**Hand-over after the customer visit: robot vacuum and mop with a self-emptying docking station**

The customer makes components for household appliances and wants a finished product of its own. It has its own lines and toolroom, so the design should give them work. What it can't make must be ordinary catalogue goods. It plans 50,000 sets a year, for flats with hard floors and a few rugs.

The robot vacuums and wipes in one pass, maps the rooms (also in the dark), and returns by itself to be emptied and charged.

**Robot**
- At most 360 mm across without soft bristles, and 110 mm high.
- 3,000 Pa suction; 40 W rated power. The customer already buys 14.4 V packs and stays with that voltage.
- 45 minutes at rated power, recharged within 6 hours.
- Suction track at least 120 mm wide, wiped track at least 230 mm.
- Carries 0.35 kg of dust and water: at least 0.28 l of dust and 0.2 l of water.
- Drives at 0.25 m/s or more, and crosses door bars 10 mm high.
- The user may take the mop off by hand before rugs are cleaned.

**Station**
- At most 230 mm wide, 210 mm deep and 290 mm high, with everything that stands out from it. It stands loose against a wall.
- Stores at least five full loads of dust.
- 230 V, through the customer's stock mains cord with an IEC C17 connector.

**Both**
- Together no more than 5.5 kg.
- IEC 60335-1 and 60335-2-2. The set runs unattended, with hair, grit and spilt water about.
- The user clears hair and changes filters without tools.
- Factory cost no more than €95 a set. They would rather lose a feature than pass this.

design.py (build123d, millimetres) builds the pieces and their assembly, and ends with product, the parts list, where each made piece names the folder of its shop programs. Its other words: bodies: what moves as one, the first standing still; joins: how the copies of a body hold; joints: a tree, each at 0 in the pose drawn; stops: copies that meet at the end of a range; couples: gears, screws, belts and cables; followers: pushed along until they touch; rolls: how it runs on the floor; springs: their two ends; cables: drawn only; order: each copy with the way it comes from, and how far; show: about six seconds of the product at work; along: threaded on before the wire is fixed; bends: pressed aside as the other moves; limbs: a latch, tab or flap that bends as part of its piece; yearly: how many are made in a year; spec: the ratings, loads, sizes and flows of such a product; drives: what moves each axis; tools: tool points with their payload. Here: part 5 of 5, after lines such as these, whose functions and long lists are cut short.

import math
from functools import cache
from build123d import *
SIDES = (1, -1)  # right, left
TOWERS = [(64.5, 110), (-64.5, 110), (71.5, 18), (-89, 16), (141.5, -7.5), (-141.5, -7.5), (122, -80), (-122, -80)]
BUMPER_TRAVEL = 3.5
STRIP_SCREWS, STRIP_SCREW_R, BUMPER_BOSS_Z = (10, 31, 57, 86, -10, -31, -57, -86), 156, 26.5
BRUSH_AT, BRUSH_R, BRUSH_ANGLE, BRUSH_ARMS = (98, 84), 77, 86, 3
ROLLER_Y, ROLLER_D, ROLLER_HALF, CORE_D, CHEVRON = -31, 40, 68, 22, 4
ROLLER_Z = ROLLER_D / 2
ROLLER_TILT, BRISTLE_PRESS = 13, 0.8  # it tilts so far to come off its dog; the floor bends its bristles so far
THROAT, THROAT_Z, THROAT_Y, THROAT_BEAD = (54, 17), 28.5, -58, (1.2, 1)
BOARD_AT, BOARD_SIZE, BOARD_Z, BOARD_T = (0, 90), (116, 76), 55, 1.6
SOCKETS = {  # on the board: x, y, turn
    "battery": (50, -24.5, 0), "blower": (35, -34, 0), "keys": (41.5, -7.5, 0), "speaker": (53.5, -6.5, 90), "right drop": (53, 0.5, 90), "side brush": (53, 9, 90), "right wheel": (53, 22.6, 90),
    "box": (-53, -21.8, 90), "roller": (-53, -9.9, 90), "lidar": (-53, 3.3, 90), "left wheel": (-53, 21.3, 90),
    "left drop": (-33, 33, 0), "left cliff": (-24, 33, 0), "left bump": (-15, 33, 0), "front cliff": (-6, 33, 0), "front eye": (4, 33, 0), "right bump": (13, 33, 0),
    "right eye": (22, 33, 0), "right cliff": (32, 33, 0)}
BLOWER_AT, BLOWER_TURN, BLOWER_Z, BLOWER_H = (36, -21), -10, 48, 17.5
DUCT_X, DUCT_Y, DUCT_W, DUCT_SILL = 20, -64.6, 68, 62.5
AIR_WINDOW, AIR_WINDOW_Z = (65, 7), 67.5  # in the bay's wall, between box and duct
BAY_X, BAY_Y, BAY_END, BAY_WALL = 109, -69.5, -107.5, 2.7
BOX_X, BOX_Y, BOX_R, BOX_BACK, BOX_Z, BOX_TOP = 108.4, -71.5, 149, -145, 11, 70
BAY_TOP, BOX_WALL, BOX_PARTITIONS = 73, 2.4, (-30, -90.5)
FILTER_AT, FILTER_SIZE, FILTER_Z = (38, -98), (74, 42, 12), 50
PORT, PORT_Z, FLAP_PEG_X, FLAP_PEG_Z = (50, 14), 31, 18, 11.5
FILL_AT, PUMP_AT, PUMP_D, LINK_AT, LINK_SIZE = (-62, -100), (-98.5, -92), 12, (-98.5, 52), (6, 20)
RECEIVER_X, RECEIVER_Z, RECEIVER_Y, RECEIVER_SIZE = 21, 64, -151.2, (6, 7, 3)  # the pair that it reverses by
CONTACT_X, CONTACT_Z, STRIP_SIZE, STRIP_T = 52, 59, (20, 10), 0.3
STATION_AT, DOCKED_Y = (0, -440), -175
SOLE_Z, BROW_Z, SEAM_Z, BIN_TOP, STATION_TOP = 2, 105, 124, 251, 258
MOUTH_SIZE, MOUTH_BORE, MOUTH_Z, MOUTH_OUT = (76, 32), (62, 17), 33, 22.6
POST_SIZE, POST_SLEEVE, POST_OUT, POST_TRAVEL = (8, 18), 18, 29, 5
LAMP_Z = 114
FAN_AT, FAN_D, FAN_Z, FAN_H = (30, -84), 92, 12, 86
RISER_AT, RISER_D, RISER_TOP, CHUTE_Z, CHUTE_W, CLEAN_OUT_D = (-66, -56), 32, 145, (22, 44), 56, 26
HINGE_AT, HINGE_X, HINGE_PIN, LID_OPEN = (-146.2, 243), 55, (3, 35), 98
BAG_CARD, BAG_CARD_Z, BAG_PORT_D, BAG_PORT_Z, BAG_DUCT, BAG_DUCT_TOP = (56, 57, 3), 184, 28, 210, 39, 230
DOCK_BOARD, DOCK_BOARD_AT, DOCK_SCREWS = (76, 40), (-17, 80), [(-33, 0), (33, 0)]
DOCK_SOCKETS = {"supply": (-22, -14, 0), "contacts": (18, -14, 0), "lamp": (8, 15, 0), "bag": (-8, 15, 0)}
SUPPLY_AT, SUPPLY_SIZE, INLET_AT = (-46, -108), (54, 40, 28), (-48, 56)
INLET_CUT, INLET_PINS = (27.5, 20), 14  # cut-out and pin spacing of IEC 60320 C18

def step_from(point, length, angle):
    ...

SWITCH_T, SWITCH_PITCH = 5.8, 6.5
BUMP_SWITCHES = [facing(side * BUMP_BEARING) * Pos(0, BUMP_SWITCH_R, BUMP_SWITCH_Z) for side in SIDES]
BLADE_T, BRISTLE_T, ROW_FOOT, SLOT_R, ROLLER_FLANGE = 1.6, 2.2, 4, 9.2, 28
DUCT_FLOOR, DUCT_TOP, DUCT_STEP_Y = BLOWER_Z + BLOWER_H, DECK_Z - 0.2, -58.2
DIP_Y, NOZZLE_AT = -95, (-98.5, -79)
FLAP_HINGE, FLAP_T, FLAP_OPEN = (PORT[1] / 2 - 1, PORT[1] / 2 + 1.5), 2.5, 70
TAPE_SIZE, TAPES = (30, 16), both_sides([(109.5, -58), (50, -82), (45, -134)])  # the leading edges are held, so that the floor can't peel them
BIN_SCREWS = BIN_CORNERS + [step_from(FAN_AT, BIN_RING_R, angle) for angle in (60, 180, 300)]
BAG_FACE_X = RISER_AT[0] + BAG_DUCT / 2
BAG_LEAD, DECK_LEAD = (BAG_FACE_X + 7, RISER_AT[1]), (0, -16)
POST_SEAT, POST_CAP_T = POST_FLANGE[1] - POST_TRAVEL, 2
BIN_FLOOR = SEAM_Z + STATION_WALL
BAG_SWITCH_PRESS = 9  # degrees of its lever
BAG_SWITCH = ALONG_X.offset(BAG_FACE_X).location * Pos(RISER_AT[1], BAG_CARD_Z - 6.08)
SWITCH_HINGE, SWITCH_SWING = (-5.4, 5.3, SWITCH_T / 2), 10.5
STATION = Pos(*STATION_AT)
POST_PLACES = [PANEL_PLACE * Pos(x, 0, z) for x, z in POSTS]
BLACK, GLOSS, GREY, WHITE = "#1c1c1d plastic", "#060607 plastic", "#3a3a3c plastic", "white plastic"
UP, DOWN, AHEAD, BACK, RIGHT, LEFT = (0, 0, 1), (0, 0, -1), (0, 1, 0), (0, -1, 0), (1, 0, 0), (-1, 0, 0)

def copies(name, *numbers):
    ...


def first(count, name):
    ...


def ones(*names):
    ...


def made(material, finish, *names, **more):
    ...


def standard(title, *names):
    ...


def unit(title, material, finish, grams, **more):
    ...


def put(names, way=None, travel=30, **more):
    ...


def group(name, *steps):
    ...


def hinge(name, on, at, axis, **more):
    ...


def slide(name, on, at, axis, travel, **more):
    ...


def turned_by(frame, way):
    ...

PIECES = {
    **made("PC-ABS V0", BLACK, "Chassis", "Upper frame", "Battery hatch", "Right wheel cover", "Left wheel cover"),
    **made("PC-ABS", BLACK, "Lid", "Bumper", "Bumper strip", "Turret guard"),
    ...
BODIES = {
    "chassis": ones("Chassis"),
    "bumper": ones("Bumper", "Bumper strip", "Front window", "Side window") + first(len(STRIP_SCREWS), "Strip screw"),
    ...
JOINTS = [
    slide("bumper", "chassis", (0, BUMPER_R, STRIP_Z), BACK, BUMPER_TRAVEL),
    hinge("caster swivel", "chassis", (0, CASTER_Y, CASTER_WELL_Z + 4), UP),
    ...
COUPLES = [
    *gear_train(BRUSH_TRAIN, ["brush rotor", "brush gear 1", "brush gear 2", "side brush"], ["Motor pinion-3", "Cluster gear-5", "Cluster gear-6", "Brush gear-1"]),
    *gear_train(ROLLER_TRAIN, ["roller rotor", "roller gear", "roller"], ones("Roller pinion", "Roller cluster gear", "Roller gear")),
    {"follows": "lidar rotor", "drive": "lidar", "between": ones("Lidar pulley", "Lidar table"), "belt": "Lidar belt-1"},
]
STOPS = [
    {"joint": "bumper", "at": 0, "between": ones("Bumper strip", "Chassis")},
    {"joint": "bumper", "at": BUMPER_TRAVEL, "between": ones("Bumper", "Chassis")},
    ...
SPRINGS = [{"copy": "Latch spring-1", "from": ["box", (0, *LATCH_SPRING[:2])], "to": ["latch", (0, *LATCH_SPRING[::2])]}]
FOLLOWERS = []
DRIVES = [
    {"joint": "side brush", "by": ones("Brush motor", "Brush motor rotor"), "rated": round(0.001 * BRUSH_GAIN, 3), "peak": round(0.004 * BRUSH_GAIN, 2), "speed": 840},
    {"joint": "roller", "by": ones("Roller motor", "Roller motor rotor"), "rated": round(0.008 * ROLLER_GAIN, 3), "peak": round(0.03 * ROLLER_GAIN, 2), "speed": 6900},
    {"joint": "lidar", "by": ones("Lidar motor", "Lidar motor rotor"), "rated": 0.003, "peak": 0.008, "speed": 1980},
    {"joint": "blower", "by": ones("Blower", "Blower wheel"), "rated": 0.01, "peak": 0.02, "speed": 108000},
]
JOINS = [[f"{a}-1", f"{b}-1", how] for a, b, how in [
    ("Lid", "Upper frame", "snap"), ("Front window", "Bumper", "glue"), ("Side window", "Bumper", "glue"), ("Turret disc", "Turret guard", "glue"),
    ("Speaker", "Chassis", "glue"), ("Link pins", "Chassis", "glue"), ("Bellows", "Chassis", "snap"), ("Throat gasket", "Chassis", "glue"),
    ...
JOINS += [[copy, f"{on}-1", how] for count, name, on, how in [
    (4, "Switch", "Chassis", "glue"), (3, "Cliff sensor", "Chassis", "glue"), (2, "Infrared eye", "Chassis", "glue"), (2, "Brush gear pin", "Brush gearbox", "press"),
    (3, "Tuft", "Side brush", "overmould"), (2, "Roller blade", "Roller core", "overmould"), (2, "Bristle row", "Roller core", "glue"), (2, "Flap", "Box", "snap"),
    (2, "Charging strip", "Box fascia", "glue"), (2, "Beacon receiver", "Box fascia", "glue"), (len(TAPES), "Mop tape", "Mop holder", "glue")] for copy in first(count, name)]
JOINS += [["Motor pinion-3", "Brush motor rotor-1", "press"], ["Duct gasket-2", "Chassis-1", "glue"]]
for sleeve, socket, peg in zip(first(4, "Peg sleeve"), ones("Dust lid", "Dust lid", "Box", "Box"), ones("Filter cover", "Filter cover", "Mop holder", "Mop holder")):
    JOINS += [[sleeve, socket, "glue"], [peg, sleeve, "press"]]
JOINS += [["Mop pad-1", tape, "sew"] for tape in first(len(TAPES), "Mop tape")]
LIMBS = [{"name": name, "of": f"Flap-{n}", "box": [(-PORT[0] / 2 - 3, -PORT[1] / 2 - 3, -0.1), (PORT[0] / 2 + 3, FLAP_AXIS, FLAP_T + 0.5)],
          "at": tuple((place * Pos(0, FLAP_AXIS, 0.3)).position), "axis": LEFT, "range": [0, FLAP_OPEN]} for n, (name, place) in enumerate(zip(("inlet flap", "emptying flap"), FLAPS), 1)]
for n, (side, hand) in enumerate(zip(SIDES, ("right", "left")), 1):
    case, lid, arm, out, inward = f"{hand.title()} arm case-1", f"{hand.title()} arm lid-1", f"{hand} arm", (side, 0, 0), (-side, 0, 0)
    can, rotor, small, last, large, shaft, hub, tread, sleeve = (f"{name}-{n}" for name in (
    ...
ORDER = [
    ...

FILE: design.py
    group("box", put("Box-1"), put(first(2, "Flap"), BACK, 10), put("Link pads-1", AHEAD, 10), put("Pump-1", UP, 70), put("Box top-1", UP), put("@fascia", BACK),
          put(copies("Peg sleeve", 3, 4), DOWN), put("@dust lid", UP), put("Fill plug-1", UP)),
    put("@box", BACK, 120),
    group("lidar head", put("Lidar table-1"), put("Receiving coil-1", UP), put("Ranger-1", UP), put(first(2, "Ranger screw"), UP), put("Lidar hood-1", UP)),
    group("lidar", put("Lidar base-1"), put("Sending coil-1", UP), put("Index sensor-1", DOWN), put(ones("Lidar motor", "Lidar motor rotor"), DOWN), put(copies("Motor screw", 7, 8), UP),
          put("Lidar pulley-1", UP), put(ones("Lidar bearing inner", "Lidar bearing outer"), UP), put("@lidar head", UP),
          put("Lidar belt-1", in_place="wound")),  # the endless belt is stretched over the head
    group("top", put("Upper frame-1"), put("Turret guard-1", UP), put("Turret disc-1", UP), put("@lidar", DOWN, 50), put(first(4, "Lidar screw"), DOWN),
          put("Key board-1", DOWN), put(first(2, "Key board screw"), DOWN), put("Keypad-1", UP), put("Lid-1", UP)),
    put("@top", UP, 80), put(first(len(TOWERS), "Frame screw"), DOWN, 70),
    group("bumper", put("Bumper-1"), put("Front window-1", AHEAD), put("Side window-1", RIGHT)),
    put("@bumper", AHEAD, 190), put("Bumper strip-1", DOWN), put(first(len(STRIP_SCREWS), "Strip screw"), DOWN),
    put("Battery-1", DOWN, 60), put("Battery hatch-1", DOWN), put(first(4, "Cover screw"), DOWN),
    put("@roller", turn={"at": (-ROLLER_HALF, ROLLER_Y, ROLLER_Z - ROLLER_FLANGE / 4), "axis": AHEAD, "angle": ROLLER_TILT}, path=[(3, 0, -0.7), (0, 0, -60)]),
    group("guard", put("Roller guard-1"), put("Guard lip-1", DOWN)), put("@guard", DOWN),
    group("side brush", put("Side brush-1"), put(first(BRUSH_ARMS, "Tuft"), DOWN)), put("@side brush", DOWN),
    group("pad", put("Mop pad-1"), put("Mop binding-1", DOWN)),
    group("mop", put("Mop holder-1"), put(first(len(TAPES), "Mop tape"), DOWN), put("@pad", DOWN)), put("@mop", DOWN),
]

# The station's share
RUN, TO_DOCK = 300, DOCKED_Y - STATION_AT[1]
FAN = "universal vacuum motor with fan, 230 V 700 W, 30000 rpm, with thermal cut-out"
PIECES.update({
    **made("ABS V0", BLACK, "Station base", "Station sole", "Station bin", "Station lid"),
    **made("ABS", BLACK, "Chute", "Chute lid", "Contact post", "Post cap", "Beam hood", "Bag dock", "Fan grille"),
    **made("PC V0", "#101012 plastic", "Station panel"),
    **made("rubber EPDM", "#151516 rubber", "Station mouth", "Fan cushion", "Fan collar", "Clean out plug"),
    **made("PVC", GREY, "Riser"),
    **made("foam", "dark grey foam", "Fan gasket", "Fan filter", "Sound pad", "Lid seal", "Riser seal", "Bin seal"),
    **made("phosphor bronze", "nickel", "Dock strip"),
    **made("spring steel", "steel", "Post spring"),
    **made("FR4", "green", "Dock board"),
    **standard("TAPPING 2.6x10", "Sole screw", "Bin screw", "Chute screw"),
    **standard("TAPPING 2.6x8", "Supply screw"),
    **standard("TAPPING 2.6x12", "Bag dock screw"),
    **standard("TAPPING 2.2x6.5", "Dock board screw", "Post cap screw"),
    "Hinge pin": unit("plain hinge pin 3 x 35, knurled over the last 4.5 mm of its trailing end", "stainless steel 304", "steel", 1.9),
    "Foot": {"bought": "FOOT 10x2", "finish": "black rubber"},
    "Lamp": {"bought": "LED 3", "finish": "clear"},
    "Fan": unit(FAN, "steel", "zinc steel", 520),
    "Fan rotor": unit(FAN, "steel", "aluminium", 230),
    "Bag": unit("nonwoven dust bag 2 l with a self-closing slide-in collar card and pull tab", "fabric", "white fabric", 25),
    "Supply": unit("enclosed mains module 230 V to 20 V 1 A, with fuse and 8 A fan relay", "PC V0", "black plastic", 95),
    "Inlet": unit("IEC appliance inlet C18, two-pole, class II, 250 V 10 A, snap-in, 3 mm panel", "PBT-GF30 V0", "black plastic", 11),
})
STATION_COPIES = (ones("Station base", "Station sole", "Station bin", "Chute", "Chute lid", "Station panel", "Station mouth", "Riser", "Fan gasket", "Fan cushion", "Fan filter",
                       "Riser seal", "Dock board", "Lamp", "Fan", "Supply", "Inlet", "Bin seal", "Fan grille", "Fan collar", "Bag dock", "Beam hood", "Clean out plug")
                  + ["Switch-5"] + first(len(BIN_SCREWS), "Bin screw") + [copy for name in ("Sole screw", "Post cap screw", "Foot") for copy in first(4, name)]
                  + [copy for name in ("Sound pad", "Post spring", "Post cap", "Bag dock screw", "Chute screw", "Supply screw", "Dock board screw", "Hinge pin") for copy in first(2, name)])
BODIES.update({"station": STATION_COPIES, "station lid": ones("Station lid", "Lid seal"), "station fan": ones("Fan rotor"), "bag": ones("Bag"), "bag switch": ["Switch lever-5"]})
# The station stands by itself on the floor, and the robot drives away from it and reverses into it
JOINTS += [{**slide("station", "chassis", (0, STATION_AT[1], MOUTH_Z), BACK, RUN, loose=True), "range": [-TO_DOCK, RUN]},
           hinge("station lid", "station", (STATION * Pos(0, *HINGE_AT)).position, RIGHT, range=[0, LID_OPEN], holds_by="hand"),
           hinge("station fan", "station", (STATION * Pos(*FAN_AT, FAN_Z)).position, UP),
           slide("bag", "station", (STATION * Pos(BAG_FACE_X, RISER_AT[1], BAG_PORT_Z)).position, UP, 120, comes_out=True, after={"station lid": LID_OPEN}, holds_by="hand"),
           hinge("bag switch", "station", (STATION * BAG_SWITCH * Pos(*SWITCH_HINGE)).position, LEFT, range=[-BAG_SWITCH_PRESS, SWITCH_SWING - BAG_SWITCH_PRESS])]
FOLLOWERS += [{"joint": "bag switch", "between": ["Switch lever-5", "Bag-1"], "toward": -1}]
STOPS += [{"joint": "bag", "at": 0, "between": ones("Bag", "Bag dock")}]
STOPS += [{"joint": "station lid", "at": angle, "between": ones("Station lid", "Station bin")} for angle in (0, LID_OPEN)]
DRIVES += [{"joint": "station fan", "by": ones("Fan", "Fan rotor"), "rated": 0.12, "peak": 0.3, "speed": 180000}]
for n, place in enumerate(POST_PLACES, 1):
    name, tip = f"dock contact {n}", (place * Pos(0, POST_OUT - 2.5)).position
    BODIES[name] = [f"Contact post-{n}", f"Dock strip-{n}"]
    JOINTS += [slide(name, "station", tip, turned_by(place, BACK), POST_TRAVEL)]
    STOPS += [{"joint": name, "at": 0, "between": [f"Contact post-{n}", "Station panel-1"]}, {"joint": name, "at": POST_TRAVEL, "between": [f"Contact post-{n}", f"Post cap-{n}"]}]
    FOLLOWERS += [{"joint": name, "between": [f"Dock strip-{n}", f"Charging strip-{n}"], "toward": -1}]
    SPRINGS += [{"copy": f"Post spring-{n}", "from": ["station", tuple((place * Pos(0, POST_SEAT)).position)], "to": [name, tuple(tip)]}]
    JOINS += [[f"Dock strip-{n}", f"Contact post-{n}", "glue"], [f"Sound pad-{n}", "Station base-1", "glue"], [f"Hinge pin-{n}", "Station bin-1", "press"]]
JOINS += [[f"{a}-1", f"{b}-1", how] for a, b, how in [
    ("Station panel", "Station base", "glue"), ("Lamp", "Station base", "glue"), ("Inlet", "Station base", "snap"), ("Chute lid", "Chute", "weld"), ("Riser", "Chute lid", "glue"),
    ("Station mouth", "Station base", "snap"), ("Station mouth", "Station panel", "snap"), ("Clean out plug", "Chute", "snap"), ("Fan gasket", "Fan", "glue"), ("Fan collar", "Fan", "press"), ("Fan filter", "Station base", "press"),
    ("Riser seal", "Station bin", "glue"), ("Bin seal", "Station bin", "glue"), ("Fan grille", "Station bin", "rests"), ("Lid seal", "Station lid", "glue")]]
JOINS += [["Switch-5", "Bag dock-1", "glue"]]
JOINS += [[foot, "Station sole-1", "glue"] for foot in first(4, "Foot")]
ORDER += [
    *(group(f"contact {n}", put(f"Contact post-{n}"), put(f"Dock strip-{n}", AHEAD)) for n in (1, 2)),
    group("panel", put("Station panel-1"), put("@contact 1", BACK, 40), put("@contact 2", BACK, 40), put(first(2, "Post spring"), BACK, 45), put(first(2, "Post cap"), BACK),
          put(first(4, "Post cap screw"), BACK), put("Beam hood-1", BACK), put("Dock board-1", BACK), put(first(2, "Dock board screw"), BACK)),
    group("chute", put("Chute-1"), put("Chute lid-1", UP), put("Clean out plug-1", DOWN)),
    group("station lid", put("Station lid-1"), put("Lid seal-1", DOWN)),
    group("fan", put(ones("Fan", "Fan rotor")), put("Fan collar-1", UP), put("Fan gasket-1", UP)),
    group("sole", put("Station sole-1"), put("@chute", UP, 40), put(first(2, "Chute screw"), UP), put("Riser-1", UP), put("Supply-1", UP),
          put(first(2, "Supply screw"), UP), put("Fan cushion-1", UP), put("@fan", UP), put(first(4, "Foot"), DOWN)),
    group("bin", put("Station bin-1"), put("Bin seal-1", DOWN)),
    group("bag dock", put("Bag dock-1"), put(["Switch-5", "Switch lever-5"], RIGHT, 10)),
    group("station", put("Station base-1"), put("@panel", path=[(0, -12, 0), (0, 0, -7), (0, -21.5, 0), (0, 0, -110)]),
          put("Sound pad-1", path=[(-8, 0, 0), (0, 0, -100)]), put("Sound pad-2", path=[(8, 0, 0), (0, 0, -100)]), put("Lamp-1", path=[(0, -8, 0), (0, 0, 20)]), put("Inlet-1", BACK),
          put("@sole", DOWN, 150), put(first(4, "Sole screw"), DOWN, 100), put("Station mouth-1", AHEAD), put("Fan filter-1", UP), put("@bin", UP, 100),
          put(first(len(BIN_SCREWS), "Bin screw"), UP, 130), put("Riser seal-1", UP, 130), put("@bag dock", UP, 130), put(first(2, "Bag dock screw"), UP, 130),
          put("Fan grille-1", UP, 130), put("Bag-1", UP, 130), put("@station lid", UP), put("Hinge pin-1", RIGHT, 45), put("Hinge pin-2", LEFT, 45)),
    put("@station", BACK, 50),
]


def cable(d, finish, body, *points):
    """A lead through points of that body, or (body, point) of another; at each it heads from the one before to the one after."""
    stops = [p if isinstance(p[0], str) else (body, p) for p in points]
    places = [Vector(p) for _, p in stops]
    ways = [((b - here).normalized() if b != here else Vector()) + ((here - a).normalized() if a != here else Vector())
            for a, here, b in zip(places[:1] + places, places, places[1:] + places[-1:])]
    return {"d": d, "finish": f"{finish} plastic", "through": [[on, tuple(p), tuple(way.normalized())] for (on, _), p, way in zip(stops, places, ways)]}


def with_return(lead, offset):
    """The lead, and its black return beside it."""
    return [lead, {**lead, "finish": "black plastic", "through": [[body, tuple(Vector(p) + offset), way] for body, p, way in lead["through"]]}]


def harness(socket, finish, *points, d=1.2, pin=0, rise=7.5):
    """A lead from a plug on the main board; pin is its place along the plug, from the middle."""
    x, y, turn = SOCKETS[socket]
    start = step_from((BOARD_AT[0] + x, BOARD_AT[1] + y), pin, turn)
    return cable(d, finish, "chassis", (*start, BOARD_Z + BOARD_T + 4), (*start, BOARD_Z + BOARD_T + rise), *points)


def twin(socket, finish, offset, *points, d=1.2, pin=-1):
    """A lead and its black return, from neighbouring pins."""
    moved = [(p[0], tuple(Vector(p[1]) + offset)) if isinstance(p[0], str) else tuple(Vector(p) + offset) for p in points]
    return [harness(socket, finish, *points, d=d, pin=pin), harness(socket, "black", *moved, d=d, pin=pin + 2)]


def in_station(d, finish, *points):
    shifted = lambda p: tuple((STATION * Pos(*p)).position)
    return cable(d, finish, "station", *((p[0], shifted(p[1])) if isinstance(p[0], str) else shifted(p) for p in points))


def on(body, *points):
    return [(body, p) for p in points]


def hand(side, *points):
    return [(side * x, y, z) for x, y, z in points]

def from_dock_board(socket, pin):
    x, z, _ = DOCK_SOCKETS[socket]
    return x + pin, DOCK_BOARD_AT[0] - BOARD_T - 4.6, DOCK_BOARD_AT[1] + z


def from_battery_plug(finish, d, pin, *points):
    x, y, _ = SOCKETS["battery"]
    return cable(d, finish, "chassis", *((BOARD_AT[0] + x + pin, BOARD_AT[1] + y - out, BOARD_Z + BOARD_T + 4.5) for out in (6, 18)), *points)


# Supply rails
#   14.4 V, 6.3 A fuse and main switch: battery by two 1.6 mm leads, and a third for its thermistor. Wheel motors (DRV8871 each, limited to 0.6 A, six-way leads with the Hall encoders),
#     roller motor (DRV8870, limited to 2.75 A, 3 A plug), side brush motor (low-side AO3400A and jam shunt), blower (own driver, 1.8 A, four-way lead with PWM and speed).
#   5 V, 3 A: TPS5430, from the pack or from the dock. Lidar motor and pump (low-side AO3400A each), lidar power link (high-side AO3401A), beacon receivers, voice amplifier and speaker.
#   3.3 V, 1 A: AMS1117. Controller, mapping module, gyro, encoders, index sensor, three cliff sensors, two infrared eyes, keys and lamps.
#   20 V, 1 A: station's supply, dock board, sprung contacts, charging strips, box link, CN3704 charger (0.6 A, 16.8 V, 2 A fuse) on the main board.
#   230 V, 3.2 A: inlet, the supply's fuse and relay, station fan. The relay is called through the bag switch.
# Stops: either wheel-drop switch, a bump switch, a cliff sensor or a key turns the bridges and switches off; shorted windings brake the wheels.
#   A long press of the power key, or the watchdog of a hung controller, opens the main switch, which cuts every rail.
# Docking: the lidar and the front eye find the station; the robot turns round, and reverses with the middle beam in both rear receivers until the strips carry 20 V.
# Leads to the upper frame, the battery and the station's sole lie in loops, so that they are plugged in while these stand open.
CABLES = [
    from_battery_plug("red", 1.6, -4, (39, 40, 57), (20, 45, 55), (0, 48, 55), (-16, 42, 55), (-17, 29, 55), (-8, 27, 57), (-4.5, 34, 55.5), (-4.5, 37.5, 49.5)),
    from_battery_plug("white", 1.2, 0, (41, 36.5, 57.5), (20, 43, 57), (0, 46, 57), (-17, 41, 57), (-18, 27, 57), (-6, 25, 58.5), (-2, 31.5, 56.5), (-2, 34.8, 49.5)),
    from_battery_plug("black", 1.6, 4, (43, 33, 58), (20, 41, 59), (0, 44, 59), (-18, 40, 59), (-19, 25, 59), (-4, 23, 60), (0.5, 33, 57), (0.5, 37.5, 49.5)),
    *twin("blower", "yellow", (2, 0, 0), (33, 52, 64), (33, 42, 61.5), (37, 24, 61), (40, 7.8, 55), pin=-3),
    *twin("keys", "white", (1, 1, 0), (33, 89, 68), (20, 104, 70), (6, 111, 71), (14, 119, 71.5), (40, 116, 72), (55, 103, 72), (62, 84, 69), (63.4, 70, 67.5), (63.4, 60, 68.5), d=0.8, pin=-6),
    *twin("speaker", "red", (0, 2, 0), (57, 84, 66), (61.5, 85, 61), (60, 87, 49), (50, 92, 38), (43.5, 95, 30), d=0.8),
    *twin("side brush", "red", (1.4, 1.4, 0), (57, 98, 67.5), (66, 91, 64), (70, 82, 58), (70, 80.6, 54)),
    *twin("roller", "red", (0, -1.5, 1.5), (-57, 78, 67), (-64, 66, 62), (-62, 40, 56), (-48, 18, 60), (-28, 8, 62), *on("roller float", (-22, -2, 56), (-30, -5.2, 50.3)), d=1.6),
    *twin("lidar", "white", (2, 0, 0), (-60, 90, 69), (-72, 98, 71), (-82, 90, 71), (-70, 76, 67), (-66, 52, 58), (-61, 42, 49), (-53, 33, 47), (-50.4, 45.2, 48.5), (-50.4, 45.2, 51.5), pin=-6),
    *twin("lidar", "blue", (1.4, -1.4, 0), (-50, 100, 69), (-42, 115, 72), (-20, 118, 72), (-8, 108, 68), (-16, 90, 64), (-14, 70, 63.6), (-6, 62, 65), (-5, 60, 70), pin=-2),
    harness("lidar", "orange", (-52, 104, 69), (-44, 118, 72.5), (-18, 121, 72.5), (-1, 110, 68), (-2, 92, 63.5), (6, 77, 62.5), (14, 70, 61.8), (18.3, 68.5, 64), pin=6),
    *twin("box", "red", (0, 0, 2), (-58, 62, 68), (-70, 48, 65), (-77, 14, 64), (-82, -20, 64), (-88, -48, 60), (LINK_AT[0], -59, LINK_AT[1]), (LINK_AT[0], BAY_Y + 4.2, LINK_AT[1]),
          d=1.6, pin=-5),
    harness("front cliff", "white", (-6, 127, 67), (-7, 133, 60), (-7, 137, 45), (-7, 144.5, 37), (-7, 146, 29.4)),
    harness("front eye", "blue", (4, 127, 68), (4, 139, 66), (4, 145, 61), (4, 145.4, 57)),
    harness("right eye", "blue", (25, 127, 68), (36, 130, 65.5), (56, 127, 65.5), (100, 97, 68), (132, 52, 71), (140, 40, 65), (142, 37, 57)),
]
for side, name in zip(SIDES, ("right", "left")):
    CABLES += [
        *twin(f"{name} wheel", "red", (0, 2, 0), *hand(side, (57, 104, 69), (62, 96, 69), (72, 83, 64), (78, 57, 64), (77.5, 43, 63), (77.5, 39, 57)),
              *on(f"{name} arm", (side * 78.8, 38.3, 50)), pin=-6),
        harness(f"{name} cliff", "white", *hand(side, (36, 127, 67), (56, 125, 64), (99, 95, 65), (131, 52, 69), (139, 33, 66), (139.7, 29, 54), (140.5, 30, 38), (144, 31, 29.4))),
        *(harness(f"{name} bump", finish, *hand(side, (17 + k, 127, 67), (30, 132 + k, 62), (56, 124 + k, 61), (98, 96 + k, 61)),
                  *(tuple((BUMP_SWITCHES[side < 0] * Pos(side * x, y, z)).position) for y, z in [(-10, 18), (-8, 7), (-4.8, SWITCH_T / 2)]), pin=2 * k - 1)
          for k, (finish, x) in enumerate([("grey", -5.1), ("black", 0)])),
        cable(0.8, "blue", "box", (LINK_AT[0] + side, BOX_Y - 3.9, 55), (-103.5 + side, -84, 60), (-99.6, -102, 66 + side / 2), (-97.5 + side, -114, 67.5), (-86, -125.5, 67.5), (-62, -139.5, 68.5),
              *([(-44, -146, 69), (-30, -147.2, 67)] if side < 0 else [(-59, -140, 52), (-43, -146, 20), (-28, -149.5, 13.5), (28, -149.5, 13.5), (37, -148, 26), (35, -147.5, 54)]),
              (side * (RECEIVER_X + 2), RECEIVER_Y + RECEIVER_SIZE[2] + 0.3, RECEIVER_Z)),
        *twin(f"{name} drop", "grey", (-5.1 * side, 0, 0), *hand(side, *([(62, 91, 66), (68, 74, 62)] if side > 0 else [(38, 118, 68), (46, 102, 70), (66, 74, 70)]),
                                                                  (76, 40, 69), (96, 26, 72), (124, 18, 71.5), (132, 18, 64), (132, 22.3, 61.4))),
        cable(1.2, "red" if side < 0 else "black", "box", (LINK_AT[0] + side, BOX_Y - 3.9, 58), (-101 + 1.5 * side, -84, 62), (-99.5, -102, 64.5), (-97.5 + side, -114, 65),
              *hand(1, (-86, -125.5, 64), (-62, -139.5, 66)), *([(-54, -143, 67), (-50.6, -144.3, 64.6)] if side < 0 else
                                                                [(-57, -141, 52), (-42, -146.5, 22), (-28, -149.5, 15.5), (28, -149.5, 15.5), (42, -146.5, 24), (49, -144, 46), (50.3, -143.2, 54.2)])),
        in_station(1.2, "red" if side < 0 else "black", from_dock_board("contacts", side), (18 + 4 * side, -29, 65), (side * 36, -28, 70), (side * 50, -22, 70), (side * CONTACT_X, -13, 63.8),
                   *on(f"dock contact {1 + (side < 0)}", (side * CONTACT_X, -3, 63.5), (side * CONTACT_X, 20, 63.5), (side * CONTACT_X, POST_OUT, 63.5))),
        in_station(2, "brown" if side < 0 else "blue", *((INLET_AT[0] + side * INLET_PINS / 2 + x, y, z) for x, y, z in [
            (0, -117.5, INLET_AT[1] - 2), (0, -109, 56), (0, -101, 72), (-3, -108, 93), (-8, -126, 93), (-10, -128, 76), (-10, -114, 64), (-10, -104, 50), (-10, -103, 39.8)])),
        in_station(2, "brown" if side < 0 else "blue", (-19, -114 + 2 * side, 30), (-11, -118 + 2 * side, 33), (-6, -114 + 2 * side, 44), (-9, -102 + 2 * side, 42), (-6, -97 + 2 * side, 31),
                   (FAN_AT[0] - 27.6, -94.4 + 2 * side, 28)),
    ]
CABLES += [
    *with_return(cable(1.2, "yellow", "box", (LINK_AT[0], BOX_Y - 3.9, 50), (-101, -79.5, 47), (-102, -83, 38), (-101.5, -86.8, 30)), (1.2, 0.5, 0)),
    *(in_station(d, finish, *((x + pin, y, z) for x, y, z in [(-32, -92, 39.8), (-32, -88, 52), (-35, -88, 80), (-38, -70, 96), (-38, -46, 94), (-40, -34, 78), (-42, -34, 58), (-30, -35, 54),
                                                              (-22, -31, 63)]), from_dock_board("supply", pin))
      for d, finish, pin in [(1.6, "red", -2), (1.6, "black", 0), (1.2, "white", 2)]),  # the white one calls the fan's relay
    *with_return(in_station(1.2, "orange", from_dock_board("lamp", -1), (6, -28, 97), (1, -23, 102.5), (0, -17, 104.5), (-0.5, -15, 110), (-1, -8, LAMP_Z), (-1, -0.5, LAMP_Z)), (2, 0, 0)),
    *(in_station(0.8, finish, *((x + k, y, z) for x, y, z in [from_dock_board("bag", 0), (-8, -28, 97), (-3, -22.5, 102.5), (-2.5, -17.5, 105.5), (-2, -19, 112), (10, -28, 114), (30, -25, 116),
                                                              (33, -12, 118), (15, -5, 120), (-30, -8, 120), (-44, -22, 116), (-40, -46, 115)]),
                 *((BAG_LEAD[0] + k, BAG_LEAD[1], z) for z in (SEAM_Z - 3, BIN_FLOOR, BIN_FLOOR + 12)), tuple((BAG_SWITCH * Pos(x, -12, 4)).position), tuple((BAG_SWITCH * Pos(x, -4.8, SWITCH_T / 2)).position))
      for finish, k, x in [("grey", -0.5, -5.1), ("black", 0.5, 0)]),
    # Water hoses: from the tank's floor to the pump, and from the pump to the nozzle over the mop's gutter
    cable(3, "white", "box", (-84, DIP_Y, 14.5), (-84, DIP_Y, 58), (BOX_PARTITIONS[1], DIP_Y, 68.2), (-98, DIP_Y, 60), (PUMP_AT[0], PUMP_AT[1] - 2.8, 52.4)),
    cable(3, "white", "box", (PUMP_AT[0], PUMP_AT[1] + 2.8, 52.4), (-97.5, -87.5, 60), (-94.5, -82, 64), (-94, -78.5, 56), (-94.5, -78.5, 34), (*NOZZLE_AT, 18), (*NOZZLE_AT, BOX_Z)),
]


def at_work(roll, seconds_run, seconds):
    turns = {"side brush": 0.8, "roller": 2, "lidar": 1.5, "blower": 4}
    return {"move": {"roll": roll, "station": roll, **{joint: 360 * rate * seconds_run for joint, rate in turns.items()}}, "seconds": seconds, "steady": True}


SHOW = [
    {"move": {"inlet flap": FLAP_OPEN}, "seconds": 0.2},
    at_work(RUN, 2.5, 2.5),
    {"move": {"bumper": BUMPER_TRAVEL}, "seconds": 0.3},
    {"move": {"bumper": 0, "caster swivel": 180}, "seconds": 0.4},
    at_work(-TO_DOCK, 5, 2.5),
    {"move": {"station fan": 1440, "emptying flap": FLAP_OPEN}, "seconds": 0.6, "steady": True},
    {"move": {"inlet flap": 0, "emptying flap": 0, "station lid": 70}, "seconds": 0.8},
]

DUST_ROOM = (FILTER_AT[0], FILTER_AT[1], THROAT_Z)
FLOWS = [
    {"of": "air", "in": (0, THROAT_Y + 2, THROAT_Z), "out": DUST_ROOM, "open": {"inlet flap": FLAP_OPEN}, "shut": {"inlet flap": 0}, "bore": 10},
    {"of": "air", "in": (DUCT_X, FILTER_AT[1], AIR_WINDOW_Z), "out": (*BLOWER_AT, DUCT_FLOOR + 3), "bore": 5},
    {"of": "air", "in": DUST_ROOM, "out": (0, BOX_BACK - 8, PORT_Z), "open": {"emptying flap": FLAP_OPEN}, "shut": {"emptying flap": 0}, "bore": 10},
    {"of": "air", "in": (0, STATION_AT[1] + 5, MOUTH_Z), "out": (BAG_FACE_X + 5, STATION_AT[1] + RISER_AT[1], BAG_PORT_Z), "bore": 14},
]

product = {
    "name": "Lidar robot vacuum and mop with self-emptying station",
    "yearly": 50000,
    "pieces": PIECES,
    "bodies": BODIES,
    "joins": JOINS,
    "joints": JOINTS,
    "stops": STOPS,
    "couples": COUPLES,
    "followers": FOLLOWERS,
    "springs": SPRINGS,
    "limbs": LIMBS,
    "bends": [ones("Bellows", "Roller housing"), ones("Station mouth", "Box fascia"), ones("Lid seal", "Station bin"), ones("Dust seal", "Box")],
    "drives": DRIVES,
    "rolls": {"along": AHEAD, "wheels": [["right wheel", "Tyre-1"], ["left wheel", "Tyre-2"], ["caster roller", "Caster roller-1"]]},
    "order": ORDER,
    "show": SHOW,
    "cables": CABLES,
    "tools": [{"on": "Box-1", "at": (0, FILTER_AT[1], BOX_Z), "payload_kg": 0.35}],
    # The mass is that of robot and station together.
    "spec": {"grams": 4900, "volts": 14.4, "watts": 40, "flows": FLOWS},
}
